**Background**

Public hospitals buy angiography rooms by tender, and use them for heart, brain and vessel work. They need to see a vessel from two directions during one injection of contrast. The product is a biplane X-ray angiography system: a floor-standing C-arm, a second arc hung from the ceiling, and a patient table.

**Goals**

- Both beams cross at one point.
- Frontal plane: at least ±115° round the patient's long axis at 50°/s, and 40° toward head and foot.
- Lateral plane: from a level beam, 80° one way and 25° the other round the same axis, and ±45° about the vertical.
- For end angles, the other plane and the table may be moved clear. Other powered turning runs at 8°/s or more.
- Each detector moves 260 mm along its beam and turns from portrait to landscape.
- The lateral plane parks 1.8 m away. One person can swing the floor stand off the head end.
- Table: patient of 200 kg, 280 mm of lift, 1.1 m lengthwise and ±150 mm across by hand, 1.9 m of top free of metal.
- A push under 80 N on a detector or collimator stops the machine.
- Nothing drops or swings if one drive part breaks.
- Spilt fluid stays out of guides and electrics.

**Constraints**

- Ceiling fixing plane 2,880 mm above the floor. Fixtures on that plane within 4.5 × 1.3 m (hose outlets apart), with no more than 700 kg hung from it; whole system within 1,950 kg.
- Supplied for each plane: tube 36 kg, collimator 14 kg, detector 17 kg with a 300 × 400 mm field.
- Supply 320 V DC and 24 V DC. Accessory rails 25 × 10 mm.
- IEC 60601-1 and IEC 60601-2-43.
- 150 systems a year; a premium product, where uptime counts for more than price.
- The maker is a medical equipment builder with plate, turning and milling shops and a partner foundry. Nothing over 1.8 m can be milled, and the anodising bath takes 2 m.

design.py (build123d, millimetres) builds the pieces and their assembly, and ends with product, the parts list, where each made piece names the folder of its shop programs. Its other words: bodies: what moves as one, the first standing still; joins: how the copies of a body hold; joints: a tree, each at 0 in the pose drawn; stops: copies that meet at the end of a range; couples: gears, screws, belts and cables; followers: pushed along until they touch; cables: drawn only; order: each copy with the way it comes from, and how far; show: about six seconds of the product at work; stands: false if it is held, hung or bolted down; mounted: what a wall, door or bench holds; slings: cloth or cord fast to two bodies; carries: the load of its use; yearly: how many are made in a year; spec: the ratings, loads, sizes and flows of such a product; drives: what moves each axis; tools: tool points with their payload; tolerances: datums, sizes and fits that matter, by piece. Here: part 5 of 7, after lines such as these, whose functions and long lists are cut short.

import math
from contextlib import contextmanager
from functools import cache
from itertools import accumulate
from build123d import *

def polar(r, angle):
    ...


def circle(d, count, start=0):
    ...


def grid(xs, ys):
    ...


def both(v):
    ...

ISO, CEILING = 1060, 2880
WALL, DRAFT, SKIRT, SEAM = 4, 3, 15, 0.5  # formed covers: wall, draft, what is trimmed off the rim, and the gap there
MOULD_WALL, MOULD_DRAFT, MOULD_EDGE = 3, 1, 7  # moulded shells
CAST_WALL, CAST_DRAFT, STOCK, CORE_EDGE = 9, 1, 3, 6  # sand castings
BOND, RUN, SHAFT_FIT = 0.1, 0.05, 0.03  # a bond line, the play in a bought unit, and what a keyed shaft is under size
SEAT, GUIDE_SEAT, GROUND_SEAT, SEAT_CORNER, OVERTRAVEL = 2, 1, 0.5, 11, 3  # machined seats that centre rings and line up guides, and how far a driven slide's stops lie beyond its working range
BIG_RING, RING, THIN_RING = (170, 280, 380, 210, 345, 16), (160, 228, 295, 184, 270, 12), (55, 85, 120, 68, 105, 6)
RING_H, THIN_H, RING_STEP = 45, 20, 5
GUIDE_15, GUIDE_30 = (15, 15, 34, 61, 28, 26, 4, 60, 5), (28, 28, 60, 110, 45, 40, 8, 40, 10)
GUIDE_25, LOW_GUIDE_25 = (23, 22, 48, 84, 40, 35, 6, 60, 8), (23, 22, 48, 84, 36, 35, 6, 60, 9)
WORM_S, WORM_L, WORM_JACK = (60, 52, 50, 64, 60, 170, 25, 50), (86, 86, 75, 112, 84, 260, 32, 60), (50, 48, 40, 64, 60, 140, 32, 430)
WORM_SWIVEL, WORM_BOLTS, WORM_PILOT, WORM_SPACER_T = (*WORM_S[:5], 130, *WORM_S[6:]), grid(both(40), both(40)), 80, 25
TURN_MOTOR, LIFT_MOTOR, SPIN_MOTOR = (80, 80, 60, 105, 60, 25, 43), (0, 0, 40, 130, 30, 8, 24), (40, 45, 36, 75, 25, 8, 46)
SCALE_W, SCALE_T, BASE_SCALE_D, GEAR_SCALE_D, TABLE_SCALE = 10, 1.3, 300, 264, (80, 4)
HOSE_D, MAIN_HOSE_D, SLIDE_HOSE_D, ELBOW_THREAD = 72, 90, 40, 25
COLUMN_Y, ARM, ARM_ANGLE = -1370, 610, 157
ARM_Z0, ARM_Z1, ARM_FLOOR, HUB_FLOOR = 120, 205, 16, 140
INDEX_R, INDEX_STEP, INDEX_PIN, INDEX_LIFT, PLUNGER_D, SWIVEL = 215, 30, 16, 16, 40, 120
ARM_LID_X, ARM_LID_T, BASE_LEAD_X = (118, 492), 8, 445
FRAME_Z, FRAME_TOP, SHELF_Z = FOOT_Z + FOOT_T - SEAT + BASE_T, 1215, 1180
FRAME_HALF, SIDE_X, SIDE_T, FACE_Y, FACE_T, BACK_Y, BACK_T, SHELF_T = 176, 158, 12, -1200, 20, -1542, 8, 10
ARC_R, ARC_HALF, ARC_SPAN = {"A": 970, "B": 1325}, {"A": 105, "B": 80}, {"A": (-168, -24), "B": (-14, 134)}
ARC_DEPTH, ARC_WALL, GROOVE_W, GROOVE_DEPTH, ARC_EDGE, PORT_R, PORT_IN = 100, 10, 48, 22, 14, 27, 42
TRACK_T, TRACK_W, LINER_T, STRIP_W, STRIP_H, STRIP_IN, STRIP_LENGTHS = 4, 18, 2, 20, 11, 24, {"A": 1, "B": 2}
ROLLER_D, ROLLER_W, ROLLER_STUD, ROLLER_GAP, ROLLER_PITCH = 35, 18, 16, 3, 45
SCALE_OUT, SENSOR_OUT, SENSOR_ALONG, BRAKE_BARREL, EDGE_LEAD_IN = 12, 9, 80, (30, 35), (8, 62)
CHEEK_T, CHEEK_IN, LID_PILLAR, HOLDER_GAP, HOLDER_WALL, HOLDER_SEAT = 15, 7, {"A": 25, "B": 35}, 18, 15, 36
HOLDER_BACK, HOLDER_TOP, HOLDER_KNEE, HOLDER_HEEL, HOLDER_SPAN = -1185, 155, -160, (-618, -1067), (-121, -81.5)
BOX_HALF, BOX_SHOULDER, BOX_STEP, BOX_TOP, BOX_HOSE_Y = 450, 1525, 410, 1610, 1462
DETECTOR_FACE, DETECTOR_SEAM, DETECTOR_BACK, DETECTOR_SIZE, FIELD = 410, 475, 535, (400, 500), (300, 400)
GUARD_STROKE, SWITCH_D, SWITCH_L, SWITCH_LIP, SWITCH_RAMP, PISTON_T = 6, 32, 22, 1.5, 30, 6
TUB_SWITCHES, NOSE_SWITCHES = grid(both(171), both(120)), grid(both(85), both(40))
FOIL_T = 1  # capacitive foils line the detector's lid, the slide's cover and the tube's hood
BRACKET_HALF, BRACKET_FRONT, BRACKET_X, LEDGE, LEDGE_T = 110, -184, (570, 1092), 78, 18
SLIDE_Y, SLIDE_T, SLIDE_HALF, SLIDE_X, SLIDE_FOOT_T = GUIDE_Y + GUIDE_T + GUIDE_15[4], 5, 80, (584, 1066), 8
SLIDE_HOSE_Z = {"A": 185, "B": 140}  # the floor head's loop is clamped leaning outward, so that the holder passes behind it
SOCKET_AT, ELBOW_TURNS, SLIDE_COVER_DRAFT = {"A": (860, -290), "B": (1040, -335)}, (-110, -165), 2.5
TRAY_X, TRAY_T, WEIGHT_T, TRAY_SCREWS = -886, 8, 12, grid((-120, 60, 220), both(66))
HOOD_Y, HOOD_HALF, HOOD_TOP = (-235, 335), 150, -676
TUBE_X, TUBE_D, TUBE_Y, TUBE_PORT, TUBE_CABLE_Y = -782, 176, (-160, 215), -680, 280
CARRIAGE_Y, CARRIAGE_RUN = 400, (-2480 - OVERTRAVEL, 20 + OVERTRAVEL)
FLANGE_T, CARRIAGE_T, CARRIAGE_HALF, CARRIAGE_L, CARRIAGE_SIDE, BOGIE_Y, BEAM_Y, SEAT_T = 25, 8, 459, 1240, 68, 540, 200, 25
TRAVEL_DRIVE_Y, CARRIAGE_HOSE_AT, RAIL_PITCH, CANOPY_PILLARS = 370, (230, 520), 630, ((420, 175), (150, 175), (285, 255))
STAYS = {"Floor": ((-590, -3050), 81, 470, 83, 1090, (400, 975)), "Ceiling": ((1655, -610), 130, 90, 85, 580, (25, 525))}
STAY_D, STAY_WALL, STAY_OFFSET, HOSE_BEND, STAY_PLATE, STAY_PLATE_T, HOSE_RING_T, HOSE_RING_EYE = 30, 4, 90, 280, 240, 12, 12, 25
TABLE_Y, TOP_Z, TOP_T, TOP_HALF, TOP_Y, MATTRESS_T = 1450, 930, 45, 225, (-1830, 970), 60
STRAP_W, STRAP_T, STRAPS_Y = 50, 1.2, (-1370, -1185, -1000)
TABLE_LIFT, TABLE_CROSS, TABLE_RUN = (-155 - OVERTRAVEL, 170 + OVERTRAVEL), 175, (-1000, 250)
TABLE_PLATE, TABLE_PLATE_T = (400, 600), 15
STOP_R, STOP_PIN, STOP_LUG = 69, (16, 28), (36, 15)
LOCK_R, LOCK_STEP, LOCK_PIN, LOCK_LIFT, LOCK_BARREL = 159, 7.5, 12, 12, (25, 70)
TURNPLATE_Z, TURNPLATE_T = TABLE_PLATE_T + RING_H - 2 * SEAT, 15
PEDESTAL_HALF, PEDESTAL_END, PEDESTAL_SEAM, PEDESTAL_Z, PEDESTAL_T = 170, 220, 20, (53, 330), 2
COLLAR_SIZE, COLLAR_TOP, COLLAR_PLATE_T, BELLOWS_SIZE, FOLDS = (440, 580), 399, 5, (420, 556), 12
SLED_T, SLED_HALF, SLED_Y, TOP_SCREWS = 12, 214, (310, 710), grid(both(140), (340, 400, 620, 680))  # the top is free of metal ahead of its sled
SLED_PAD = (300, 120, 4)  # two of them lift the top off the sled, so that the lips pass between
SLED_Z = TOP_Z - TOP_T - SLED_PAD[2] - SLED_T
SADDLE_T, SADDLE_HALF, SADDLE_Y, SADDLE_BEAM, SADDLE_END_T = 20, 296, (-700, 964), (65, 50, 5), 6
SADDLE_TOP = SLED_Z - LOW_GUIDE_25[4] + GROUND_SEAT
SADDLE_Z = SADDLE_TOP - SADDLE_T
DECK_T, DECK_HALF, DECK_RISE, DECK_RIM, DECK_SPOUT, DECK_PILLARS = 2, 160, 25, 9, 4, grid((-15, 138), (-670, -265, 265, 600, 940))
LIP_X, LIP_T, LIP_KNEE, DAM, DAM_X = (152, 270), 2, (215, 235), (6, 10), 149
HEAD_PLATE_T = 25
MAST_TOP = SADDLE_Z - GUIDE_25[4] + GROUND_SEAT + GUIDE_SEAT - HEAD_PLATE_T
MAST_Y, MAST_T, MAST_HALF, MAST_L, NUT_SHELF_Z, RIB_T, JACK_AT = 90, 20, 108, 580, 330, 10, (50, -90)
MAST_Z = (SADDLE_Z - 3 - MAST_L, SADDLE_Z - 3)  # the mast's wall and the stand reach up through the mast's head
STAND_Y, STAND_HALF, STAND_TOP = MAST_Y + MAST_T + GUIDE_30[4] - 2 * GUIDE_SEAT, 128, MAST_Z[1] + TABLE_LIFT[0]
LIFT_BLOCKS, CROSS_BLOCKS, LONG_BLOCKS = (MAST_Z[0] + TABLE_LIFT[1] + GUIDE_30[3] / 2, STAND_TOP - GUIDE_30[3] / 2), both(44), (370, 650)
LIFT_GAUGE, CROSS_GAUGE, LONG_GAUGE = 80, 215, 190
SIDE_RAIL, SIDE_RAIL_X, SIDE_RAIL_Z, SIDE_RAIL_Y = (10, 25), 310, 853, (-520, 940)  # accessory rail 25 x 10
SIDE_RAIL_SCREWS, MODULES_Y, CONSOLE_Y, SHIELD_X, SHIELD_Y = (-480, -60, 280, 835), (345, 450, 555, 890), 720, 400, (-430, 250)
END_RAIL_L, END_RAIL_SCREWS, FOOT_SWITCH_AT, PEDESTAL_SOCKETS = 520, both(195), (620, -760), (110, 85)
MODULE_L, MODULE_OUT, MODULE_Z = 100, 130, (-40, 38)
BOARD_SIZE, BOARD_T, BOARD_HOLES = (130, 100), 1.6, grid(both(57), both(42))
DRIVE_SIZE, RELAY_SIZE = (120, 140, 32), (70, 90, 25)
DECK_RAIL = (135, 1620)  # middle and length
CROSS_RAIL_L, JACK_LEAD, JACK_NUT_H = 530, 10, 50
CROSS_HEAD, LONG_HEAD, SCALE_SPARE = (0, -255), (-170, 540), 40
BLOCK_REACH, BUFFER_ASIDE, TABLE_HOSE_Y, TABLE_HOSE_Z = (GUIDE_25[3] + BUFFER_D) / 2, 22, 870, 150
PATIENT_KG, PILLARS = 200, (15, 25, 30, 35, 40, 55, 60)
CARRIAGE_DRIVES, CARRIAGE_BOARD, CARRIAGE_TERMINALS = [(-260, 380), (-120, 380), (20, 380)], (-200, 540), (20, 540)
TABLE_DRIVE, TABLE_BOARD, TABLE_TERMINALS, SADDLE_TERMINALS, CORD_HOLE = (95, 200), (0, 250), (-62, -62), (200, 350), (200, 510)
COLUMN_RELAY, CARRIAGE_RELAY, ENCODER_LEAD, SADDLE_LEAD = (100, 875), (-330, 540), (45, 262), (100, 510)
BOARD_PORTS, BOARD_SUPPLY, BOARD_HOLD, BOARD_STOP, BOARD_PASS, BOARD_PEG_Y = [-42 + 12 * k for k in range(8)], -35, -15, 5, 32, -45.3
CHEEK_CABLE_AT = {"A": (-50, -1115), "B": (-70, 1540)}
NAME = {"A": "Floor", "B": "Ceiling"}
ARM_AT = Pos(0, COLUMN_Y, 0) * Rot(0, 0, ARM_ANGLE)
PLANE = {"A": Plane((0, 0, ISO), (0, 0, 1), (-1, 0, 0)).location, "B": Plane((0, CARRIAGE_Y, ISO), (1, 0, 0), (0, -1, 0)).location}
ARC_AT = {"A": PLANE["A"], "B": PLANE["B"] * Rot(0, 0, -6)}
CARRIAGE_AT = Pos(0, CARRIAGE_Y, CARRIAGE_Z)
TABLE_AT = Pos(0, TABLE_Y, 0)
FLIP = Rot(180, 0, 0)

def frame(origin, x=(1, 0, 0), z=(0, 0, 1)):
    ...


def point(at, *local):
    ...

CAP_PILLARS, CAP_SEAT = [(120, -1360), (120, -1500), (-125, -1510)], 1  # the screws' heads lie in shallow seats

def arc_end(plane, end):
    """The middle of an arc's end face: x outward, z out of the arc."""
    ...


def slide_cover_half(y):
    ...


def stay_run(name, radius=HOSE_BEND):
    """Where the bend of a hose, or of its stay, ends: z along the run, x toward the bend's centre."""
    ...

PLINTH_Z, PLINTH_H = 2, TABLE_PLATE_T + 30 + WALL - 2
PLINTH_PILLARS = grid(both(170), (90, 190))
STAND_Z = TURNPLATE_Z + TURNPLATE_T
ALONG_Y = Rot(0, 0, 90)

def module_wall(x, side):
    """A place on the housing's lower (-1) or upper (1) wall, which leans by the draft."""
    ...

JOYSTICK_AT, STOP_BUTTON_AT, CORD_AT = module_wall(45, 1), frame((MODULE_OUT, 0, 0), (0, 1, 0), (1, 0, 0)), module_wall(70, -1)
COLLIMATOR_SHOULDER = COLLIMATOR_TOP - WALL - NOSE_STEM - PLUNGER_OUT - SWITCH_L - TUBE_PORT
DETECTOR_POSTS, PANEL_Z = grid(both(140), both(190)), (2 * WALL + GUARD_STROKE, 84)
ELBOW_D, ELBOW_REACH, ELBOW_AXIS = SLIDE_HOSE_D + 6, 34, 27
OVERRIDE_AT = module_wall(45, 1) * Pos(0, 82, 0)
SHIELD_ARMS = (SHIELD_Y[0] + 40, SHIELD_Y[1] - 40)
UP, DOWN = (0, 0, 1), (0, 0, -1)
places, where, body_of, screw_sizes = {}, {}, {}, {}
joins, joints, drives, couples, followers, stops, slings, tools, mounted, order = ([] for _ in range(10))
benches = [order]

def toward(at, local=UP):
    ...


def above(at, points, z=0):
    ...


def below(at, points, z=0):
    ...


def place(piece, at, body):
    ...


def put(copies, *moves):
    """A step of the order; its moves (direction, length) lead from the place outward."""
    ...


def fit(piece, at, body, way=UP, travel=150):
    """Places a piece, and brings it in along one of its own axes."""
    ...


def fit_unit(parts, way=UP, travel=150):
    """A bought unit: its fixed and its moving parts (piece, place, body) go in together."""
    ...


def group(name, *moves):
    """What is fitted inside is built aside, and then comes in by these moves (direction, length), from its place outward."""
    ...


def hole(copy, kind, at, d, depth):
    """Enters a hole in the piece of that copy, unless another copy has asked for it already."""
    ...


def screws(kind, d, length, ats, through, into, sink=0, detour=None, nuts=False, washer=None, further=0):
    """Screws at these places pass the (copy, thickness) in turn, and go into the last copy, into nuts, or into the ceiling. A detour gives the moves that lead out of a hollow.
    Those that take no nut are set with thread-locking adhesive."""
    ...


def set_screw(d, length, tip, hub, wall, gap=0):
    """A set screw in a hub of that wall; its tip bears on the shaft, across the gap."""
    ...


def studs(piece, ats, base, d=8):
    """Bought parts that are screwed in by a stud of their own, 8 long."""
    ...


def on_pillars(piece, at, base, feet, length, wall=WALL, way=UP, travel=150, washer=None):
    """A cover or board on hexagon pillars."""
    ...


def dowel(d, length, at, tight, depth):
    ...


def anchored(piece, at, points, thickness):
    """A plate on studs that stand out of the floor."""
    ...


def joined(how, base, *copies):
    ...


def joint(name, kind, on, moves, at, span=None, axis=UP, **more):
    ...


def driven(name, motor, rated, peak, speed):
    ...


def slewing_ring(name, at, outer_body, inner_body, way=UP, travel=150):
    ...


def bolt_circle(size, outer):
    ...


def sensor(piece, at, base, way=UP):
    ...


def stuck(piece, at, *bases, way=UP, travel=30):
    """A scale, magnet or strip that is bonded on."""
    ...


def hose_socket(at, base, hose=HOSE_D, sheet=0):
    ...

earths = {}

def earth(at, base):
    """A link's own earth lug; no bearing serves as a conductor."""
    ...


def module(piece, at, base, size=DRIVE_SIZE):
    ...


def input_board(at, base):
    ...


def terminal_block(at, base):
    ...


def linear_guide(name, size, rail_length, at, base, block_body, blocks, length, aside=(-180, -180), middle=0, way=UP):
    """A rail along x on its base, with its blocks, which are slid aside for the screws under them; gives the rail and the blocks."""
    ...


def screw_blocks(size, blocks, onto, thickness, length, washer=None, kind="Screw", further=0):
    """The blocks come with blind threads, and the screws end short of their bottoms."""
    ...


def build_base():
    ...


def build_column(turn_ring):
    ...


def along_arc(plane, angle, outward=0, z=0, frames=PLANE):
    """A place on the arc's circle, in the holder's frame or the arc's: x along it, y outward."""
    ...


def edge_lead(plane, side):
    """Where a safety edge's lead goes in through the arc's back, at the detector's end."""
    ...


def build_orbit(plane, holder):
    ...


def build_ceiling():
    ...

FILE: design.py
# ---------------------------------------------------------------- the table
def build_table():
    T, stand, rear = TABLE_AT, "table stand", Plane.XZ.location
    floor = anchored("Table plate", T, grid(both(160), both(260)), TABLE_PLATE_T)
    low = T * Pos(0, 0, TABLE_PLATE_T)
    outer, inner = slewing_ring("Table ring", low * Pos(0, 0, -SEAT), "floor", stand)
    screws("Screw", 10, 40, above(where[outer], bolt_circle(RING, True), RING_H - RING_STEP), [(outer, RING_H - RING_STEP)], floor, 11)
    for at in above(low, [polar(LOCK_R, 90 - SWIVEL + LOCK_STEP * k) for k in range(round(2 * SWIVEL / LOCK_STEP) + 1)]):
        hole(floor, "reamed", at, LOCK_PIN, TABLE_PLATE_T + 1)
    touch, pins = math.degrees(math.asin((STOP_LUG[0] + STOP_PIN[0]) / 2 / STOP_R)), []
    for at in above(low, [polar(STOP_R, 90 + a) for a in both(SWIVEL + touch)]):
        pins.append(dowel(*STOP_PIN, at, floor, TABLE_PLATE_T))
    stuck("Table scale", low, floor, travel=60)
    for turn in (0, 180):
        on_pillars("Plinth", T * Pos(0, 0, PLINTH_Z) * Rot(0, 0, turn), floor, above(low * Rot(0, 0, turn), PLINTH_PILLARS), 30, WALL - CAP_SEAT, (0, 1, 0), 350)

    bed = T * Pos(0, 0, STAND_Z)
    with group("table frame", (UP, 100)):
        turn_plate = fit("Turn plate", T * Pos(0, 0, TURNPLATE_Z), stand)
        wall = fit("Stand wall", T * Pos(0, STAND_Y + MAST_T, 0) * rear, stand, (0, 1, 0))
        ribs = [fit("Stand rib", T * Plane.YZ.offset(x).location, stand, (0, 0, side)) for side, x in ((-1, -STAND_HALF), (1, STAND_HALF - RIB_T))]
        joined("weld", turn_plate, wall, *ribs)
        joined("weld", wall, *ribs)
        lug = fit("Stop lug", T * Pos(0, STOP_R + STOP_LUG[1] / 2, 0) * rear, stand, (0, -1, 0), 30)
        joined("weld", turn_plate, lug)
        sensor("Table encoder", T * Pos(0, -TABLE_SCALE[0] / 2, TURNPLATE_Z) * FLIP, turn_plate)
        lock = fit_unit([("Table lock", T * Pos(0, LOCK_R, 0), stand), ("Lock pin", T * Pos(0, LOCK_R, 0), "lock pin")], DOWN, 100)
        hole(turn_plate, "reamed", T * Pos(0, LOCK_R, TURNPLATE_Z) * FLIP, LOCK_BARREL[0], TURNPLATE_T + 1)
        screws("Screw", 8, 40, below(low, [polar(LOCK_R, 90 + a) for a in both(11)], 2), [(lock[0], TURNPLATE_Z - TABLE_PLATE_T - 2)], turn_plate, 11)
    screws("Sunk screw", 10, 35, above(bed, bolt_circle(RING, False)), [(turn_plate, TURNPLATE_T - SEAT)], inner)
    joint("table lock", "slide", stand, "lock pin", bed * Pos(0, LOCK_R, 0), (0, LOCK_LIFT))
    drives.append({"joint": "table lock", "by": lock, "rated": 25, "peak": 40, "speed": 100, "brake": False})
    joint("table swivel", "hinge", "floor", stand, low * Pos(0, 0, RING_H / 2), both(SWIVEL), holds_by=[lock[1], floor], after={"carriage travel": CARRIAGE_RUN[0], "table lock": LOCK_LIFT})
    heels = studs("Buffer", above(bed, grid(both(49), [MAST_Y + MAST_T / 2])), turn_plate)
    stops.extend({"joint": "table swivel", "at": a, "between": [lug, pin]} for a, pin in zip(both(SWIVEL), pins))

    at = bed * Pos(*JACK_AT, 0) * Rot(0, 0, 180)
    jack = fit_unit([("Jack", at, stand), ("Jack screw", at, "jack screw"), ("Jack nut", T * Pos(*JACK_AT, NUT_SHELF_Z), "mast")], UP, 600)
    screws("Screw", 8, 20, above(at, [(-12, -57), (35, -57), *grid(both(35), [81])], 10), [(jack[0], 10)], turn_plate)
    for piece, side, rib in zip(("Servo drive", "Battery"), both(1), ribs):
        module(piece, T * frame((side * STAND_HALF, *TABLE_DRIVE), (0, 0, side), (side, 0, 0)), rib)
    input_board(where[wall] * Rot(0, 180, 0) * Pos(*TABLE_BOARD, 0), wall)
    terminal_block(bed * Pos(*TABLE_TERMINALS, 0), turn_plate)
    earth(bed * Pos(-95, 65, 0) * Rot(0, 0, -90), turn_plate)
    step = T * Pos(0, 0, PEDESTAL_Z[1])
    apron = fit("Collar plate", step, stand, UP, 300)
    for x, rib in zip(both(STAND_HALF - RIB_T / 2), ribs):
        screws("Screw", 5, 16, above(step, grid([x], (-15, 185)), COLLAR_PLATE_T), [(apron, COLLAR_PLATE_T)], rib)
    collars = [on_pillars("Collar", step * Rot(0, 0, turn), apron, above(step * Rot(0, 0, turn), grid([152], both(130)), COLLAR_PLATE_T), 60, WALL, (1, 0, 0), 300) for turn in (0, 180)]

    with group("mast", (UP, 450)):
        mast = fit("Mast wall", T * Pos(0, MAST_Y + MAST_T, 0) * rear, "mast")
        shelf = fit("Nut shelf", T * Pos(0, 0, NUT_SHELF_Z), "mast", (0, -1, 0))
        webs = [fit("Mast rib", T * Plane.YZ.offset(x).location, "mast", (0, 1, 0)) for x in (-MAST_HALF, MAST_HALF - RIB_T)]
        head = fit("Mast head", T * Pos(0, 0, MAST_TOP), "mast")
        joined("weld", mast, shelf, head, *webs)
        joined("weld", shelf, *webs)
        joined("weld", head, *webs)
        blocks, middle = [], sum(MAST_Z) / 2
        for x in both(LIFT_GAUGE):
            at = T * frame((x, MAST_Y + MAST_T - GUIDE_SEAT, middle), UP, (0, 1, 0))
            # A rail's screws lie evenly above and below the head, where a straight driver reaches them
            blocks += linear_guide("Mast", GUIDE_30, MAST_L, at, mast, stand, [z - middle for z in LIFT_BLOCKS], 30, both(140), (MAST_TOP + HEAD_PLATE_T / 2 - middle) % GUIDE_30[7], (-1, 0, 0))[1]
        crown = where[head] * Pos(0, 0, HEAD_PLATE_T)
        sensor("Table encoder", crown * Pos(*CROSS_HEAD, 0), head)
        earth(crown * Pos(-30, 0, 0), head)
    screw_blocks(GUIDE_30, blocks, wall, MAST_T - GUIDE_SEAT, 30, "Lock washer")
    screws("Screw", 6, 30, above(where[jack[2]], circle(66, 4, 45), MAST_T), [(shelf, MAST_T)], jack[2])
    for piece, side, y in (("Pedestal front", -1, -15), ("Pedestal back", 1, 120)):
        feet = [T * frame((k * STAND_HALF, y, z), (0, 1, 0), (k, 0, 0)) for k in both(1) for z in (120, 280)]
        at = T * frame((0, side * PEDESTAL_END, 0), UP, (0, -side, 0))

        def panel():
            with group(piece.lower(), (toward(at, DOWN), 300)):
                half = fit(piece, at, stand)
                if side > 0:
                    hose_socket(at * Pos(TABLE_HOSE_Z, 0, 0) * FLIP, half, sheet=PEDESTAL_T)
                    for part, spot in zip(("Release button", "Pedal socket"), below(at, grid(PEDESTAL_SOCKETS[:1], both(-PEDESTAL_SOCKETS[1])))):
                        hole(half, "clearance", spot, 16, PEDESTAL_T + 1)
                        joined("snap", half, fit(part, spot, stand, UP, 20))
            return half
        on_pillars(panel if side > 0 else piece, at, ribs, feet, 40, PEDESTAL_T, DOWN, 300)
    joint("table lift", "slide", stand, "mast", T * Pos(0, STAND_Y, sum(LIFT_BLOCKS) / 2), TABLE_LIFT)
    joint("jack screw", "hinge", stand, "jack screw", where[jack[0]])
    couples.append({"follows": "jack screw", "drive": "table lift", "ratio": -360 / JACK_LEAD, "between": jack[1:], "unit": True})
    stops.extend([{"joint": "table lift", "at": TABLE_LIFT[0], "between": [mast, heels[0]]}, {"joint": "table lift", "at": TABLE_LIFT[1], "between": jack[:0:-1]}])
    driven("table lift", jack, 8000, 14000, 40)

    def floating(name, guide, size, rail_length, ats, blocks_at, on, moves, span, after):
        """Two braked guides on the saddle, pushed by hand, and a buffer for each end."""
        blocks, rails_move = [], moves == "saddle"
        for at in ats:
            rail, carried = linear_guide(guide, size, rail_length, at, saddle, on if rails_move else moves, blocks_at, 25, (-178, -178))
            blocks += carried
        way = -1 if rails_move else 1
        reach = [block + way * (end + math.copysign(BLOCK_REACH, end)) for block, end in zip(blocks_at[::way], span)]
        ends = studs("Buffer", above(at, grid(reach, [BUFFER_ASIDE]), GROUND_SEAT), saddle)
        joint(name, "slide", on, moves, at, span, (1, 0, 0), holds_by=[carried[0], rail], after=after)
        stops.extend({"joint": name, "at": end, "between": [buffer, block]} for end, buffer, block in zip(span, ends, carried[::way]))
        return blocks

    under, over, middle = T * Pos(0, 0, SADDLE_Z), T * Pos(0, 0, SADDLE_TOP), sum(SADDLE_Y) / 2
    with group("saddle", (UP, 100)):
        saddle = fit("Saddle", under, "saddle")
        beams = [fit("Saddle beam", over * frame((side * (SADDLE_HALF - SADDLE_BEAM[0] / 2), middle, SADDLE_BEAM[1] / 2), (side, 0, 0), (0, 1, 0)), "saddle", (1, 0, 0)) for side in both(1)]
        joined("weld", saddle, *beams)
        for side, y in zip(both(1), SADDLE_Y):
            end = fit("Saddle end", under * frame((0, y, 0), (-side, 0, 0), (0, side, 0)), "saddle", UP, 30)
            screws("Button screw", 6, 16, above(where[end], grid((-265, -90, 90, 265), [SADDLE_T / 2]), SADDLE_END_T), [(end, SADDLE_END_T)], saddle)
        ats = below(under, [(0, y) for y in both(CROSS_GAUGE)[::-1]], GROUND_SEAT)
        cross_blocks = floating("table cross", "Cross", GUIDE_25, CROSS_RAIL_L, ats, CROSS_BLOCKS, "mast", "saddle", both(TABLE_CROSS), {"ceiling orbit": 6})
        stuck("Cross scale", under * Pos(*CROSS_HEAD, 0) * FLIP, saddle)
        hose_socket(under * Pos(0, TABLE_HOSE_Y, 0) * FLIP, saddle)
        terminal_block(under * Pos(*SADDLE_TERMINALS, 0) * FLIP, saddle)
        earth(under * Pos(75, 400, 0) * FLIP, saddle)
        stuck("Length scale", over * Pos(LONG_HEAD[0], LONG_HEAD[1] + sum(TABLE_RUN) / 2, 0) * ALONG_Y, saddle)
        # The floor C lets the top come 520 toward it, which brings the groin into its field; for the rest of the way the stand is swung aside
        ats = [over * Pos(x, DECK_RAIL[0], -GROUND_SEAT) * ALONG_Y for x in both(LONG_GAUGE)]
        blocks = floating("table length", "Deck", LOW_GUIDE_25, DECK_RAIL[1], ats, [y - DECK_RAIL[0] for y in LONG_BLOCKS], "saddle", "top", TABLE_RUN, {"index": INDEX_LIFT, "base swivel": -3 * INDEX_STEP})
        for x in both(DAM_X):
            stuck("Dam", over * frame((x, middle, BOND + DAM[1] / 2), z=(0, -1, 0)), saddle, way=(0, 1, 0), travel=60)
        on_pillars("Deck", over * Pos(0, 0, DECK_RISE) * ALONG_Y, saddle, above(over, DECK_PILLARS), DECK_RISE, DECK_T, washer="Sealing washer")
    screw_blocks(GUIDE_25, cross_blocks, head, HEAD_PLATE_T - GUIDE_SEAT, 30)
    with group("sled", (UP, 60)):
        sled = fit("Sled", T * Pos(0, 0, SLED_Z), "top")
        sensor("Length encoder", where[sled] * Pos(*LONG_HEAD, 0) * ALONG_Y * FLIP, sled)
        earth(where[sled] * Pos(-LONG_GAUGE, LONG_HEAD[1] - 60, 0) * Rot(0, 0, -90) * FLIP, sled)
    screw_blocks(LOW_GUIDE_25, blocks, sled, SLED_T, 20, kind="Sunk screw")
    for side, beam in zip(both(1), beams):
        stuck("Deck lip", over * frame((0, middle, SADDLE_BEAM[1]), (side, 0, 0), (0, -side, 0)), beam, way=(0, 1, 0))
    pads = {y: fit("Sled pad", T * Pos(0, y, SLED_Z + SLED_T), "top", UP, 30) for y in (SLED_Y[0] + SLED_PAD[1] / 2, SLED_Y[1] - SLED_PAD[1] / 2)}
    top = fit("Table top", T * Pos(0, 0, TOP_Z - TOP_T), "top", UP, 30)
    for y, packing in pads.items():
        heads = above(T, [at for at in TOP_SCREWS if abs(at[1] - y) < SLED_PAD[1] / 2], TOP_Z)
        screws("Screw", 10, 50, heads, [(top, TOP_T), (packing, SLED_PAD[2])], sled, 12)
    for turn in (0, 180):
        fold = fit("Bellows", T * Pos(0, 0, COLLAR_TOP) * Rot(0, 0, turn), stand, (0, 1, 0), 300)
        joined("glue", fold, *collars, head)  # by self-adhesive hook-and-loop tape, so that it comes off
        slings.append([fold, stand, "mast"])
    on_pillars("Saddle cover", under * Pos(0, 0, -2) * Rot(0, 180, 0), saddle, below(under, grid(both(120), (350, 560))), 60, WALL, UP, 80)

    out = SIDE_RAIL_X - SADDLE_HALF
    feet = above(where[end], grid(END_RAIL_SCREWS, [SIDE_RAIL_Z - SADDLE_Z]), SADDLE_END_T)
    put([place("Rail spacer", at, "saddle") for at in feet], ((0, 1, 0), 30))
    rail = fit("End rail", T * frame((-END_RAIL_L / 2, SADDLE_Y[1] + SADDLE_END_T + out + SIDE_RAIL[0] / 2, SIDE_RAIL_Z), (0, 1, 0), (1, 0, 0)), "saddle", (1, 0, 0), 30)
    screws("Sunk screw", 6, 30, [foot * Pos(0, 0, out + SIDE_RAIL[0]) for foot in feet], [(rail, SIDE_RAIL[0]), (None, out)], end)
    for side, piece, beam in zip(both(1), ("Side rail", "Control rail"), beams):
        face = T * frame((side * SADDLE_HALF, 0, SIDE_RAIL_Z), (0, 1, 0), (side, 0, 0))
        feet = above(face, grid(SIDE_RAIL_SCREWS, [0]))
        put([place("Rail spacer", at, "saddle") for at in feet], (toward(face), 30))
        at = T * frame((side * (SIDE_RAIL_X + SIDE_RAIL[0] / 2), SIDE_RAIL_Y[1], SIDE_RAIL_Z), z=(0, -1, 0))
        if side < 0:
            rail = fit(piece, at, "saddle", (-1, 0, 0))
        else:
            with group("control rail", ((1, 0, 0), 150)):
                rail = fit(piece, at, "saddle")
                edge = T * Pos(SIDE_RAIL_X + SIDE_RAIL[0], 0, SIDE_RAIL_Z)
                bar, _ = fit_unit([("Shield bar", edge, "saddle"), ("Shield curtain", edge, "saddle")], (1, 0, 0))
                screws("Screw", 6, 20, below(face, grid(SHIELD_ARMS, [0]), out), [(rail, SIDE_RAIL[0])], bar)
        screws("Sunk screw", 6, 30, [foot * Pos(0, 0, out + SIDE_RAIL[0]) for foot in feet], [(rail, SIDE_RAIL[0]), (None, out)], beam)
    for y in sorted([*MODULES_Y, CONSOLE_Y]):
        at = edge * frame((0, y, 0), z=(0, -1, 0))
        with group(f"control at {y}", (toward(at, DOWN), SIDE_RAIL_Y[1] - y + 60)):
            if y == CONSOLE_Y:
                clamp = fit("Console", at, "saddle")
                studs("Override button", [at * OVERRIDE_AT], clamp, 16)
            else:
                housing = fit("Control housing", at, "saddle")
                hole(housing, "clearance", at * CORD_AT, 13, MOULD_WALL + 1)
                fit("Stop button", at * STOP_BUTTON_AT, "saddle", UP, 50)
                fit("Button nut", at * STOP_BUTTON_AT * Pos(0, 0, -MOULD_WALL) * FLIP, "saddle", UP, MODULE_OUT)
                joined("snap", housing, fit("Joystick", at * JOYSTICK_AT, "saddle", UP, 50), fit("Cord bush", at * CORD_AT, "saddle", UP, 20))
                clamp = fit("Rail clamp", at, "saddle", (-1, 0, 0), 40)
                for side in both(1):
                    screws("Button screw", 4, 8, above(at * module_wall(12, side), grid([0], both(25))), [(housing, MOULD_WALL + RUN)], clamp)
        set_screw(6, 10, at * frame((-SIDE_RAIL[0] / 2, -SIDE_RAIL[1] / 2, 0), z=(0, -1, 0)), clamp, 10.5)
    joined("rests", top, fit("Mattress", T * Pos(0, 0, TOP_Z), "top", UP, 30))
    straps = [place("Mattress strap", T * frame((0, y, TOP_Z), z=(0, -1, 0)), "top") for y in STRAPS_Y]
    benches[-1].append({"put": straps, "in_place": "tied"})
    joined("tie", top, *straps)
    fit("Foot switch", T * Pos(*FOOT_SWITCH_AT, 0), "floor", UP, 30)
    tools.append({"on": top, "at": point(T, 0, -900, TOP_Z), "payload_kg": PATIENT_KG})
    return top


def stay_at(name):
    spot, heading, *_ = STAYS[name]
    return frame((*spot, CEILING), (*polar(1, heading), 0), DOWN)


def build_hose_stay(name):
    at, (run, rings) = stay_at(name), STAYS[name][4:]
    with group(name.lower() + " hose stay", (DOWN, 100)):
        base = fit("Stay plate", at, "floor")
        joined("weld", base, fit(name + " hose stay", at * Pos(STAY_OFFSET, 0, 0), "floor", UP, 30))
        hose_socket(at * Pos(0, 0, STAY_PLATE_T), base, MAIN_HOSE_D)
        stuck("Hose bell", at * Pos(0, 0, STAY_PLATE_T), base, travel=40)
        for z in rings:
            ring = fit("Hose ring", at * stay_run(name) * Pos(0, 0, z), "floor", UP, run - z + 20)
            set_screw(6, 10, where[ring] * frame((STAY_OFFSET + STAY_D / 2, 0, HOSE_RING_T / 2), UP, (1, 0, 0)), ring, HOSE_RING_EYE - STAY_D / 2)
    mounted.append(base)
    screws("Screw", 12, 40, above(at, circle(STAY_PLATE - 40, 4, 45), STAY_PLATE_T), [(base, STAY_PLATE_T)], None)


build_orbit("A", build_column(build_base()))
build_orbit("B", build_ceiling())
table_top = build_table()
for stay in STAYS:
    build_hose_stay(stay)


# ---------------------------------------------------------------- hoses and cables
# Supply, from the cabinet through the two ceiling hoses and the table's floor duct:
#   320 V DC, 25 A, behind the cabinet's breaker and two safety contactors: the servo drives, each behind a 10 A fuse in its unit's terminal block
#   24 V DC, 15 A: input boards (each with a 3 A fuse), guard relays, brakes, plungers, sensors, lamps, collimators, detectors and controls
#   24 V DC, 3 A, from the table's battery when the mains fail: the release button then frees the table's lock and guide brakes, and the floor stand's plunger
#   125 kV, 1 A: the tubes, by two high-voltage cables each; the anode's stator cable and two coolant hoses run with them
#   Earth, 4 mm2: from each terminal block to a lug on every link that carries a motor or the patient; sheet covers are earthed through their pillars
# The supply cables are hybrids: 24 V, earth, CAN, both stop channels, the two safe-torque-off lines, the two override lines and the pedals' lines run in them too.
#   Cables inside the stands' big hoses are drawn up to their sockets
# Loads; each motor has one hybrid cable for power (20 A peak), brake and encoder:
#   Servo drive-1: stand turn 200 W, floor orbit 600 W; -2: propeller 1.5 kW; -3: floor lift 150 W, floor detector turn 30 W
#   Servo drive-4: ceiling lift 150 W, ceiling detector turn 30 W; -5: ceiling swivel 200 W, ceiling orbit 600 W; -6: carriage travel 400 W; -7: table lift 600 W
#   The boards' ports 0 to 2 carry 24 V and CAN, 3 and 4 switch inputs, 5 a plunger and its switch, 6 and 7 an output each
#   Input board-1: gear encoder; ring and base encoders; arc encoder; limit switch; guard relay's supply and signals; index plunger 1.3 A; lamps; track brakes 0.8 A
#   Input board-2: ring encoder; spare; arc encoder; limit switch; guard relay's supply and signals; spare; spare; track brakes 0.8 A
#   Input board-3: joysticks, console, cross and length encoders; swivel encoder; spare; release button; spare; table lock 0.6 A; four guide brakes 0.8 A; spare
#   The keypads are read by their detector, and the ceiling collimator lights the tube arm's lamps. The foot switch's pedals go straight to the generators.
# Stop chain, two channels: the four stop buttons in series > Terminal block-4 > Input board-3 J9, J10 > Terminal block-3 > Terminal block-1 > Guard relay-1 > Input board-1 J9, J10
#   > Terminal block-1 > Terminal block-2 > Guard relay-2 > Input board-2 J9, J10 > Terminal block-2 > the contactors, and by their supply leads the drives' safe-torque-off inputs
# Each guard relay opens the chain when a safety edge is pressed, when the detector's tub or the collimator's cover is pushed from any side,
#   or when a body or the table comes within 30 of a foil. The guard leads bring the foils their 24 V.
#   At 90 mm/s a head stops within 4 of the guard's stroke. Within 100 of the table or of the patient's room, which the encoders give, all heads are held to that speed,
#   and each drive's current to what the pose's weight and friction ask, plus 200 N at the head.
# Override, two channels: Override button-1 > Terminal block-4 > Terminal block-3 > Terminal block-1 and -2 > the override inputs of Guard relay-1 and -2.
#   While it is held, for 30 s at most, a tripped relay closes the chain again and reports so on its board's port 4; the joysticks then move every axis, the table's lift too, at 10 mm/s.
#   It does not bridge the stop buttons.
# Track brakes: the safe-torque-off lines at the chain's end hold in K3 and K4 through J11 of Input board-1 and -2. The brakes' 24 V runs through both in series,
#   so they fall in whenever the chain opens. Q3 drops them too, at rest and when an arc's encoder and its motor's disagree; the relays and Q3 are read back before each move.
cables = []
HOSE, POWER, SIGNAL, HIGH_VOLTAGE, COOLANT, CORD = "#d3d2c8 rubber", "#e0781e rubber", "#55585c rubber", "#8a8d91 rubber", "#2d5fa8 rubber", "#e6e6e2 rubber"
EARTH = "#7fb52e rubber"


def via(body, at, *points):
    return [(body, point(at, *p), None) for p in points]


def mouth(body, at, local=(0, 0, 0), way=UP):
    """A point that the cable passes in a given direction."""
    return [(body, point(at, *local), toward(at, way))]


def backward(run):
    return [(body, p, way and [-v + 0 for v in way]) for body, p, way in run[::-1]]


def tangents(run):
    spots = [Vector(p) for _, p, _ in run]
    legs = [(b - a).normalized() for a, b in zip(spots, spots[1:])]
    return [(body, p, way or [round(v, 4) for v in (a + b).normalized()]) for (body, p, way), a, b in zip(run, [legs[0], *legs], [*legs, legs[-1]])]


def cable(d, finish, *runs):
    cables.append({"d": d, "finish": finish, "through": [list(stop) for stop in tangents([stop for run in runs for stop in run])]})


def beside(run, across, u, v):
    """A run that keeps its place in a bundle: v across the middle line, u square to both."""
    shifted = []
    for body, p, way in tangents(run):
        normal = Vector(way).cross(Vector(across)).normalized()
        across = normal.cross(Vector(way))
        shifted.append((body, [round(c, 1) for c in Vector(p) + normal * u + across * v], way))
    return shifted


def on_copy(copy, local=(0, 0, 0), way=UP):
    return mouth(body_of[copy], where[copy], local, way)


def to_ceiling(name, socket, spare=0):
    """A hose's way through its rings and up to its socket. It slides in the rings, and its spare length hangs behind them"""
    at, (_, _, drop, _, _, rings) = stay_at(name), STAYS[name]
    run = [stop for z in rings[::-1] for stop in mouth("floor", at * stay_run(name), (0, 0, z), DOWN)]
    bend = mouth("floor", at, (HOSE_BEND - 10, 0, drop + HOSE_BEND + spare), (-1, 0, 0)) if spare else mouth("floor", at * stay_run(name), (0, 0, -40), DOWN)
    return run + bend + mouth("floor", at, (0, 0, drop + spare), DOWN) + on_copy(socket, SOCKET_LIP, DOWN)


def drive_plug(n, x):
    return on_copy(f"Servo drive-{n}", (x, DRIVE_SIZE[1] / 2 - 2, 13), (0, 1, 0))


def board_port(n, k):
    return on_copy(f"Input board-{n}", (BOARD_PORTS[k], -BOARD_SIZE[1] / 2, 5), (0, -1, 0))


def board_plug(n, x):
    """A plug on the upper edge: J1 at BOARD_SUPPLY, J11 at BOARD_HOLD, J9 at BOARD_STOP, J10 at BOARD_PASS."""
    return on_copy(f"Input board-{n}", (x, BOARD_SIZE[1] / 2, 5), (0, -1, 0))


def relay_plug(n, x, side):
    return on_copy(f"Guard relay-{n}", (x, side * (RELAY_SIZE[1] / 2 - 14), 15), (0, side, 0))


def terminal(n, x, side):
    return on_copy(f"Terminal block-{n}", (x, 18 * side, 15), (0, side, 0))


def lug(body):
    return on_copy(earths[body], (18, 0, 3), (-1, 0, 0))


def worm_plug(copy, size, way):
    """The motor's angled plug, entered in that direction."""
    return on_copy(copy, tuple(Vector(size[0] + 0.96 * size[5], size[2], size[3] / 2) - Vector(way) * 8), way)


def motor_plug(copy, size, way):
    return on_copy(copy, tuple(Vector(0, 0, -size[1] - 0.96 * size[3]) - Vector(way) * 8), way)


WORLD, SOCKET_LIP = Pos(), (0, 0, 20)
SUPPLY, FIRST, SECOND = -35, 27, 43  # a drive's plugs
BUNDLE = [(17, HIGH_VOLTAGE, 8, -9.5), (17, HIGH_VOLTAGE, 8, 9.5), (10, COOLANT, -8, -12), (10, COOLANT, -8, 12), (7, SIGNAL, -11, 0), (7, POWER, -3.5, 0), (4, EARTH, -17.5, 0)]  # to the tube's end
TO_SLIDE = [(5, SIGNAL, -3, 21), (4, EARTH, -3, -21)]
GUARD_LEADS = (-6, 0, 6)  # of the safety edges, the detector's head and the tube's head


def slide_hose(plane):
    """From the elbow on the lift bracket to that on the slide."""
    n, lip = 2 * "AB".index(plane) + 1, (ELBOW_REACH, 0, ELBOW_AXIS)
    loop = via(NAME[plane].lower() + " arc", ARC_AT[plane], *((x, y, SLIDE_HOSE_Z[plane]) for x, y in ((930, -450), (780, -520), (705, -340))))
    return on_copy(f"Hose elbow-{n}", lip, (1, 0, 0)) + loop + on_copy(f"Hose elbow-{n + 1}", lip, (-1, 0, 0))


def table_hose():
    return (on_copy("Hose socket-5", SOCKET_LIP) + via("table stand", TABLE_AT, (0, 505, 138), (0, 725, 200)) + via("saddle", TABLE_AT, (0, 860, 380), (0, 882, 600))
            + on_copy("Hose socket-6", SOCKET_LIP, DOWN))


def lay_hoses():
    cable(MAIN_HOSE_D, HOSE, on_copy("Main hose socket-1", SOCKET_LIP), via("column", WORLD, (-20, -1505, 1345), (-95, -1340, 1480), (-145, -1170, 1590)),
          via("floor", WORLD, (-172, -1120, 1715), (-224, -1250, 1842), (-326, -1550, 1940)), to_ceiling("Floor", "Main hose socket-3", 230))
    cable(HOSE_D, HOSE, on_copy("Hose socket-1", SOCKET_LIP), via("column", WORLD, (-110, -1375, 1305), (-200, -1270, 1325), (-290, -1160, 1130), (-320, -1060, 830), (-320, -900, 720)),
          via("floor arc", WORLD, (-320, -790, 900), (-310, -820, 1300), (-300, -700, 1625), (-290, -530, 1830), (-250, -350, 1915)), on_copy("Hose socket-2", SOCKET_LIP, DOWN))
    cable(MAIN_HOSE_D, HOSE, on_copy("Main hose socket-2", SOCKET_LIP), via("carriage", WORLD, (310, 1030, 2520), (700, 1270, 2470)), via("floor", WORLD, (1010, 1020, 2470), (1010, 380, 2460)),
          to_ceiling("Ceiling", "Main hose socket-4"))
    cable(HOSE_D, HOSE, on_copy("Hose socket-3", SOCKET_LIP), via("ceiling holder", WORLD, (734, 470, 2430), (1019, 500, 2215), (1338, 510, 1799), (1513, 520, 1400)),
          via("ceiling arc", WORLD, (1590, 530, 974), (1590, 560, 620), (1480, 620, 440), (1270, 680, 480), (1060, 640, 590)), on_copy("Hose socket-4", SOCKET_LIP, DOWN))
    cable(HOSE_D, "#b9aaa2 rubber", table_hose())
    for plane in "AB":
        cable(SLIDE_HOSE_D, HOSE, slide_hose(plane))

def lay_column_cables():
    here = lambda *points: via("column", WORLD, *points)
    panel = lambda *points: via("column", frame((0, BACK_Y - BACK_T, 0), z=(0, -1, 0)), *points)
    arm = lambda *points: via("swivel arm", ARM_AT, *points)
    down = lambda x, y: here((x, -1460 + y, 520)) + mouth("column", WORLD, (x, COLUMN_Y + y, FRAME_Z), DOWN) + mouth("swivel arm", WORLD, (x, COLUMN_Y + y, ARM_Z0), DOWN)
    spindle = lambda x, z: mouth("column", WORLD, (x, -1340, ISO + z), (0, 1, 0)) + mouth("floor holder", WORLD, (x, HOLDER_BACK + 10, ISO + z), (0, 1, 0))
    inward = lambda x, z: mouth("column", WORLD, (x, BACK_Y + 10, z), (0, 1, 0))
    holder = lambda *points: via("floor holder", PLANE["A"], *points)
    cable(14, POWER, on_copy("Main hose socket-1", (-15, -25, 20), DOWN), panel((-35, 1150, 18)), backward(terminal(1, 28, 1)))
    cable(6, SIGNAL, terminal(1, 42, 1), panel((-20, 1135, 30), (25, 1150, 30)), board_plug(1, BOARD_SUPPLY))
    cable(5, SIGNAL, terminal(1, 42, -1), panel((-20, 1020, 45), (40, 960, 45), (72, 935, 20)), backward(relay_plug(1, -25, 1)))
    cable(5, SIGNAL, relay_plug(1, 25, 1), panel((150, 950, 20), (160, 1030, 22), (160, 1130, 22), (130, 1168, 30), (92, 1152, 22)), board_plug(1, BOARD_STOP))
    cable(5, SIGNAL, backward(board_plug(1, BOARD_PASS)), panel((100, 1152, 36), (20, 1165, 42), (-42, 1130, 32)), backward(terminal(1, 35, 1)))
    cable(5, SIGNAL, board_port(1, 4), backward(relay_plug(1, -12, 1)))
    cable(5, SIGNAL, terminal(1, 28, -1), panel((-35, 1015, 52), (45, 975, 52), (92, 945, 30)), backward(relay_plug(1, 5, 1)))  # override
    cable(5, SIGNAL, terminal(1, 21, 1), panel((-50, 1140, 42), (15, 1172, 30), (62, 1155, 22)), board_plug(1, BOARD_HOLD))  # the chain's end, for the track brakes
    for x in GUARD_LEADS:
        cable(4, SIGNAL, relay_plug(1, x - 20, -1), inward(80 + x, 795), here((70 + x, -1485, 860), (x - 10, -1480, 1060), (x - 80, -1385, 1110)), on_copy("Hose socket-1", (x, 27, -15)), on_copy("Hose socket-1", (x, 27, 20)))
    cable(8, POWER, terminal(1, -42, -1), panel((-150, 970, 15), (-150, 840, 15)), backward(drive_plug(1, SUPPLY)))
    cable(8, POWER, terminal(1, 35, -1), panel((0, 990, 42), (35, 900, 20)), backward(drive_plug(2, SUPPLY)))
    cable(8, POWER, terminal(1, -28, -1), backward(drive_plug(3, SUPPLY)))
    cable(8, POWER, drive_plug(1, FIRST), inward(-53, 790), here((-45, -1490, 720)), down(-20, -10), arm((50, 55, 55)), motor_plug("Turn gearmotor-1", TURN_MOTOR, (1, 0, 0)))
    cable(8, POWER, drive_plug(1, SECOND), inward(-37, 790), here((-25, -1485, 870), (-5, -1450, 1010)), spindle(0, -20), holder((-70, -1115, 25), (-250, -1125, 50), (-420, -1070, 30)),
          worm_plug("Belt gearmotor-1", WORM_S, DOWN))
    cable(8, POWER, drive_plug(2, FIRST), inward(107, 790), here((80, -1480, 700), (0, -1460, 575)), worm_plug("Propeller gearmotor-1", WORM_L, UP))
    for x, side in ((FIRST, -1), (SECOND, 1)):
        cable(7, POWER, drive_plug(3, x), inward(x - 80, 982), here((x - 125, -1460, 1040)), on_copy("Hose socket-1", (-22, 12 * side, 20)))
    across = mouth("column", WORLD, (5, -1519, SHELF_Z + 30), DOWN) + here((-10, -1500, 1140), (-70, -1420, 1140)) + on_copy("Hose socket-1", (4, -3, 20))
    for d, finish, u, v in BUNDLE + TO_SLIDE:
        cable(d, finish, beside(across, (0.78, 0.62, 0), u, v))
    cable(4, EARTH, terminal(1, -42, 1), lug("column"))
    cable(4, EARTH, terminal(1, 7, -1), panel((-70, 1035, 22)), inward(-60, 1008), here((-70, -1495, 900)), down(22, 5), arm((50, -50, 88), (150, -138, 130), (215, -138, 218), (245, -60, 220)), lug("swivel arm"))
    cable(4, EARTH, terminal(1, 21, -1), panel((-56, 1035, 22)), inward(-45, 1010), here((-25, -1450, 1075)), spindle(-22, 18), holder((-20, -1135, 45), (-55, -1135, 85)), lug("floor holder"))
    cable(5, SIGNAL, board_port(1, 0), inward(43, 1000), here((30, -1480, 1000), (15, -1340, 985)), on_copy("Gear encoder-1", (0, -30, 5), (0, 1, 0)), on_copy("Gear encoder-1", (0, -8, 5), (0, 1, 0)))
    cable(5, SIGNAL, board_port(1, 1), inward(55, 990), here((50, -1495, 900)), down(0, -25), arm((45, -60, 80), (135, -140, 122), (195, -140, 215), (208, -108, 240), (196, -75, 240)), on_copy("Ring encoder-1", (0, -8, 35), (0, 1, 0)))
    cable(5, SIGNAL, on_copy("Ring encoder-1", (0, -8, 20), (0, -1, 0)), arm((215, -55, 232), (300, 45, 225), (410, 55, 235)), mouth("swivel arm", ARM_AT, (BASE_LEAD_X, 0, ARM_Z1), DOWN),
          mouth("swivel arm", ARM_AT, (BASE_LEAD_X, 0, ARM_Z0 - 8), DOWN), on_copy("Base encoder-1", (0, -8, 35), (0, 1, 1)))
    cable(5, SIGNAL, board_port(1, 5), inward(103, 990), here((90, -1495, 900)), down(0, 25), arm((60, -60, 90), (170, -140, 130), (250, -145, 215), (330, -50, 235)),
          on_copy("Index plunger-1", (-PLUNGER_D / 2, 0, ARM_Z1 + 30), (1, 0, 0)))
    for k, piece, x in ((2, "Arc encoder-1", -18), (3, "Limit switch-1", -6)):
        cable(5, SIGNAL, board_port(1, k), inward(85 + BOARD_PORTS[k], 1000), here((x + 30, -1440, 1045)), spindle(x, 0), holder((-35, -1125, 40)), through_cheek("A", on_copy(piece), x / 3 + 4))
    for n, side in ((1, 1), (2, -1)):
        cable(4, SIGNAL, board_port(1, 6), inward(115, 1000 + 3 * side), here((70, -1440, 1060 + 3 * side)), spindle(16 - 6 * side, 15), holder((-20, -1125, 45 * side)),
              mouth("floor holder", PLANE["A"], (CHEEK_CABLE_AT["A"][0] + 6, CHEEK_CABLE_AT["A"][1], 114 * side), (0, 0, side)), holder((-25, -1106, 134 * side)), on_copy(f"Lamp-{n}", (0, 0, -9), (1, 0, 0.5)))
        cable(4, SIGNAL, board_port(1, 7), inward(127, 1000 + 3 * side), here((85, -1440, 1045 + 3 * side)), spindle(24 - 4 * side, -5), holder((-25, -1110, 45 * side)),
              through_cheek("A", brake_plug("A", side), 0, side))


def brake_plug(plane, side):
    return on_copy(f"Track brake-{2 * 'AB'.index(plane) + (side > 0) + 1}", (0, -side * BRAKE_BARREL[0] / 2, 6 - BRAKE_BARREL[1]), (0, side, 0))


def through_cheek(plane, last, shift, side=1):
    """Out through a cheek's cable hole, and under the lid to the back of a sensor or brake."""
    (body, spot, _), S, z = last[0], PLANE[plane], ARC_HALF[plane] + ROLLER_GAP + CHEEK_T
    x, y = CHEEK_CABLE_AT[plane][0] - (3 if shift else 8), CHEEK_CABLE_AT[plane][1] + 2 * shift
    start, stop = Vector(x, y, side * (z + 16)), Vector(*point(S.inverse(), *spot)[:2], side * (z + 16))
    way = (stop - start).normalized()
    return mouth(body, S, (x, y, side * (z - 6)), (0, 0, side)) + mouth(body, S, start + way * 18, way) + mouth(body, S, stop - way * 18, way) + last


def lay_arc_cables(plane):
    n, A, body = "AB".index(plane) + 1, ARC_AT[plane], NAME[plane].lower() + " arc"
    here = lambda *points: via(body, A, *points)
    slide = lambda *points: via(NAME[plane].lower() + " slide", A, *points)
    side, (x, y) = 1 if plane == "A" else -1, SOCKET_AT[plane]
    socket = lambda dx, dy: mouth(body, A, (x + dx, y + dy, side * (BRACKET_HALF + 20)), (0, 0, -side))
    start, end = ARC_SPAN[plane][::-side]
    arc = [stop for k in range(7) for stop in mouth(body, along_arc(plane, start + (end - start) * k / 6, 0, 0, ARC_AT), way=(side, 0, 0))]
    entry = socket(0, -10) + (here((878, -322, 40)) if plane == "A" else here((1065, -368, -45), (1150, -385, 0), (1245, -368, 0)))
    tail = here((-968, -60, 0), (-965, 190, 0)) if plane == "A" else mouth(body, A, (-942, 890, 0), (0, -1, 0)) + here((-948, 400, 0))
    window = lambda dy, z: mouth(body, A, (TRAY_X + TRAY_T, TUBE_CABLE_Y + dy, z), (1, 0, 0))
    tube = lambda *at: mouth(body, A, at, (0, -1, 0))
    ends = [window(0, z) + tube(TUBE_X + 12, TUBE_Y[1] + 12, z) for z in both(38)] + [window(-8, z) + tube(TUBE_X - 26, TUBE_Y[1] + 12, z) for z in both(14)]
    ends.append(window(12, 0) + here((-740, 270, 0), (-697, 200, 38)) + tube(TUBE_PORT - 10, 130, 45))
    ends.append(window(-2, 0) + tube(TUBE_X - 52, TUBE_Y[1] + 12, 0))
    ends.append(window(14, -22) + here((TRAY_X + TRAY_T + 22, 285, -62)) + lug(body))
    for (d, finish, u, v), last in zip(BUNDLE, ends):
        cable(d, finish, backward(beside(backward(entry + arc + tail), toward(A), u, v)), last)
    cable(7, POWER, socket(-15, 18) if plane == "A" else socket(-20, 15) + here((985, -315, -20)), here((882, -290, 62)), motor_plug(f"Lift motor-{n}", LIFT_MOTOR, (1, 0, 0)))
    spin = slide((745, -122, 42)) + motor_plug(f"Spin gearmotor-{n}", SPIN_MOTOR, (0, 1, 0))
    panel = (slide((760, -95, 35), (660, -20, 10)) + mouth(NAME[plane].lower() + " slide", A, (SLIDE_X[0], 0, 0), (-1, 0, 0))
             + on_copy(f"Flat detector-{n}", (0, 0, DETECTOR_BACK - DETECTOR_FACE - 12), DOWN))
    detector, collimator = f"Flat detector-{n}", f"Collimator-{n}"
    hub = on_copy(detector, (-18, 0, PANEL_Z[1] + 30), DOWN) + on_copy(detector, (-50, 0, PANEL_Z[1] + 8), (-1, 0, 0))
    nose, tub = ([f"Guard switch-{8 * (n - 1) + k + first}" for k in (0, 1, 3, 2)] for first in (1, 5))
    port, back = (lambda *points: via(body, where[collimator], *points)), (lambda *points: via(body_of[detector], where[detector], *points))
    switch = lambda copy, side: on_copy(copy, (0, side * SWITCH_D / 2, 6 - SWITCH_L), (0, -side, 0))
    lane, over, level = TUB_SWITCHES[-1][0], PANEL_Z[1] + 12, COLLIMATOR_SHOULDER + 6
    flank = lambda x, y: back((x * 140, y * 150, over), (x * lane, y * 160, PANEL_Z[1] - 10))
    guard_lead = slide((760, -85, 42), (660, -35, 15)) + mouth(NAME[plane].lower() + " slide", A, (SLIDE_X[0], -18, 0), (-1, 0, 0)) + hub + flank(-1, 1) + switch(tub[0], -1)
    slide_earth = slide((770, -135, 30), (725, -155, -20)) + lug(NAME[plane].lower() + " slide")
    for d, finish, u, v, last in ((5, POWER, 0, -4, spin), (5, SIGNAL, 0, 4, panel), (4, SIGNAL, 4, 0, guard_lead), (4, EARTH, -4, 0, slide_earth)):
        way = here((900, -305 + v, 85 + u), (985, -305 + v, 80 + u)) if plane == "A" else here((1055 + u, -325 + v, 0))
        up = [stop for z in (-13, 10) for stop in on_copy(f"Hose elbow-{2 * n - 1}", (u, v, z))]
        down = [stop for z in (10, -30) for stop in on_copy(f"Hose elbow-{2 * n}", (u, v, z), DOWN)]
        cable(d, finish, socket(12 + u, 20 + v), way, up, beside(slide_hose(plane), toward(A), u, v), down, last)

    # The four switches and the foils of a head lie in series
    cable(4, SIGNAL, backward(beside(backward(entry + arc + tail), toward(A), -18, 7)), window(18, 8), here((-735, 278, 8), (-692, 200, -20)),
          port((146, -22, -14), (133, -22, -3), (131, -22, 14), (112, -70, 130), (98, -78, level + 2)), switch(nose[3], -1))
    for a, b in ((0, 1), (3, 2)):
        for chain in (nose, tub):
            cable(3, SIGNAL, backward(switch(chain[a], 1)), switch(chain[b], -1))
    cable(3, SIGNAL, backward(switch(nose[1], 1)), port((-62, 88, level), (62, 88, level)), switch(nose[2], 1))
    cable(3, SIGNAL, backward(flank(-1, -1) + switch(tub[1], 1)), flank(1, -1), switch(tub[2], 1))
    lining = lambda half, z: half - WALL - BOND - FOIL_T - (z + SKIRT) * math.tan(math.radians(DRAFT))
    cable(3, SIGNAL, backward(switch(nose[0], -1)), port((-62, -90, level), (40, -108, level - 10), (112, -85, 100), (131, -34, 14), (133, -34, -3), (146, -38, -12), (175, -85, -40)),
          on_copy(f"Hood foil-{n}", (180, -lining(HOOD_HALF, 130), 130), (0, -1, 0)))
    cable(3, SIGNAL, backward(switch(tub[3], -1)), back((lane, 160, PANEL_Z[1] - 20)), on_copy(f"Lid foil-{n}", (lining(DETECTOR_SIZE[0] / 2, 25), 160, 25), (1, 0, 0)))
    cable(3, SIGNAL, guard_lead[:1], slide((725, -70, 50), (690, -20, 68)), on_copy(f"Slide foil-{n}", (670, -5, slide_cover_half(-5) - WALL - BOND - FOIL_T)))
    for k, (x, y) in enumerate(((130, 0), (0, 190), (0, -190)), 1):
        cable(3, SIGNAL, on_copy(f"Keypad-{3 * (n - 1) + k}", way=DOWN), on_copy(detector, (1.1 * x, 1.1 * y, PANEL_Z[1] + 12), (-x, -y, 0)), on_copy(detector, (x, y, PANEL_Z[1]), DOWN))

    # Each safety edge of the arc goes on in that of the tube's casting
    strip, back = ARC_HALF[plane] - STRIP_IN, ARC_DEPTH / 2
    proud = back + (17 if plane == "A" else 8)
    for k, across in enumerate(both(1), 1):
        at, far = edge_lead(plane, across), A * arc_end(plane, plane == "B")
        inside = backward(beside(backward(entry + arc[:1]), toward(A), -21 * side, 12 * across))[:-1]
        cable(3, SIGNAL, inside, via(body, at, (-side * 24, across * (ARC_HALF[plane] - EDGE_LEAD_IN[1] - 14), -30), (-side * 6, across * (ARC_HALF[plane] - EDGE_LEAD_IN[1] - 16), -28)), mouth(body, at, (0, 0, -ARC_WALL)), mouth(body, at),
              mouth(body, at, (0, -across * (EDGE_LEAD_IN[1] - STRIP_IN - STRIP_W / 2), 6), (0, -across, 0)))
        z0, z1 = (across * side * (z - STRIP_W / 2) for z in (strip, ARC_HALF[plane] - PORT_IN if plane == "A" else strip))
        cable(3, SIGNAL, mouth(body, far, (back + 5, z0, -9), (0, -z0, 0)), via(body, far, (proud, z1 - math.copysign(10, z1), -3)), mouth(body, far, (proud, z1, 15), (0, z1, 0)))
        if plane == "B":
            cable(4, SIGNAL, backward(window(18, -8 + 3 * across) + here((-738, 276, -8 + 3 * across), (-694, 200, 20 + 3 * across)) + tube(TUBE_PORT - 10, 130, 28 + 3 * across)),
                  here((-935, 220, 20 * across), (-940, -120, 35 * across)), on_copy(f"Arm lamp-{k}", (0, 0, -CAST_WALL - 5)))


def lay_carriage_cables():
    top, S = CARRIAGE_AT * Pos(0, 0, CARRIAGE_T), PLANE["B"]
    here, holder = (lambda *points: via("carriage", top, *points)), (lambda *points: via("ceiling holder", S, *points))
    bore = lambda x, y: mouth("carriage", top, (x, y, SEAT_T), DOWN) + mouth("ceiling holder", S, (x, BOX_TOP - 10, -y), (0, -1, 0))
    rising = lambda x, y: mouth("carriage", top, (CARRIAGE_HOSE_AT[0] + x, CARRIAGE_HOSE_AT[1] + y, -28))
    cable(14, POWER, rising(-22, 18), here((170, 560, 45), (90, 600, 25)), backward(terminal(2, 35, 1)))
    cable(6, SIGNAL, terminal(2, -42, 1), here((-70, 605, 30), (-200, 615, 30)), board_plug(2, BOARD_SUPPLY))
    cable(5, SIGNAL, terminal(2, -28, 1), here((-60, 610, 50), (-290, 618, 50), (-345, 600, 22)), backward(relay_plug(2, -20, 1)))
    cable(5, SIGNAL, relay_plug(2, 20, 1), here((-285, 610, 35), (-215, 616, 40)), board_plug(2, BOARD_STOP))
    cable(5, SIGNAL, backward(board_plug(2, BOARD_PASS)), here((-140, 614, 18), (-50, 600, 15)), backward(terminal(2, -35, 1)))
    cable(5, SIGNAL, board_port(2, 4), here((-215, 470, 58), (-290, 480, 40)), backward(relay_plug(2, 25, -1)))
    cable(5, SIGNAL, terminal(2, -21, 1), here((-50, 615, 60), (-270, 626, 60), (-322, 602, 24)), backward(relay_plug(2, 0, 1)))  # override
    cable(5, SIGNAL, terminal(2, -14, 1), here((-45, 622, 38), (-180, 626, 38)), board_plug(2, BOARD_HOLD))  # the chain's end, for the track brakes
    for x in GUARD_LEADS:
        cable(4, SIGNAL, relay_plug(2, x - 15, -1), here((x - 345, 440, 30), (x - 320, 280, 70), (-170, 130 + x, 76), (-70, 40 + x, 70)), bore(10 + x, 40), holder((60, 1560 + x, -35), (300, 1525 + x, -28)),
              mouth("ceiling holder", S, (BOX_HALF - 30, BOX_HOSE_Y + x, -29), (1, 0, 0)), mouth("ceiling holder", S, (BOX_HALF + 18, BOX_HOSE_Y + x, -29), (1, 0, 0)))
    for n, x in ((4, -42), (5, -21), (6, 0)):
        cable(8, POWER, terminal(2, x, -1), here(((x + 20 + CARRIAGE_DRIVES[n - 4][0] + SUPPLY) / 2, 478 + 4 * (5 - n), 45 - 10 * (n - 4))), backward(drive_plug(n, SUPPLY)))
    over = lambda n, x: drive_plug(n, x) + here((CARRIAGE_DRIVES[n - 4][0] + x, 474, 42), (CARRIAGE_DRIVES[n - 4][0] + x, 440, 72))
    cable(8, POWER, drive_plug(6, FIRST), here((90, 475, 45), (190, 440, 50), (290, 500, 40), (302, 575, 35)), worm_plug("Travel gearmotor-1", WORM_S, (0, -1, 0)))
    cable(8, POWER, over(5, FIRST), here((40, 330, 105), (250, 170, 90), (400, 40, 50)), worm_plug("Swivel gearmotor-1", WORM_SWIVEL, (0, 1, 0)))
    cable(8, POWER, over(5, SECOND), here((-50, 200, 78), (-20, 70, 65)), bore(-15, 32), holder((20, 1550, -50), (170, 1545, -51)), worm_plug("Belt gearmotor-2", WORM_S, (0, -1, 0)))
    for x, z in ((FIRST, 28), (SECOND, 20)):
        cable(7, POWER, over(4, x), here((x - 170, 200, 75), (-75, 5 - z, 65)), bore(-20, -z), holder((30, 1535, z + 12), (300, 1480, z + 8)), mouth("ceiling holder", S, (BOX_HALF + 18, BOX_HOSE_Y, z + 2), (1, 0, 0)))
    through = rising(8, -8) + here((215, 455, 62), (110, 240, 86), (35, 55, 75)) + bore(15, 0) + holder((70, 1540, 0), (250, 1500, 0), (380, 1464, 0)) + on_copy("Hose socket-3", SOCKET_LIP)
    for d, finish, u, v in BUNDLE + TO_SLIDE:
        cable(d, finish, backward(beside(backward(through), toward(S), u, v)))
    cable(4, EARTH, terminal(2, 42, -1), here((78, 503, 8)), lug("carriage"))
    cable(4, EARTH, terminal(2, 21, -1), here((30, 480, 45), (10, 400, 55), (-20, 200, 72), (-30, 75, 62)), bore(-28, 22), holder((-40, 1560, 10), (-65, 1555, 62)), lug("ceiling holder"))
    port = lambda k: board_port(2, k) + here((BOARD_PORTS[k] - 200, 465, 42), (BOARD_PORTS[k] - 190, 400, 52), (BOARD_PORTS[k] - 150, 200, 70))
    cable(5, SIGNAL, port(0)[:-1], here((-100, 290, 55), (20, 265, 35)), mouth("carriage", top, (*ENCODER_LEAD, 0), DOWN), here((25, 235, -38)), on_copy("Ring encoder-2", (0, -8, 30), (0, 1, 0)))
    for side in both(1):
        cable(4, SIGNAL, port(7), here((-70, 10 - 20 * side, 62)), bore(-30, -8 - 3 * side), holder((-65, 1548, 30 * side)), through_cheek("B", brake_plug("B", side), 0, side))
    for k, piece, y in ((2, "Arc encoder-2", 0), (3, "Limit switch-2", 8)):
        cable(5, SIGNAL, port(k), here((-85, 30 + y, 60)), bore(-38, y), holder((-55, 1552 - y, 25)), through_cheek("B", on_copy(piece), y / 2 - 2))
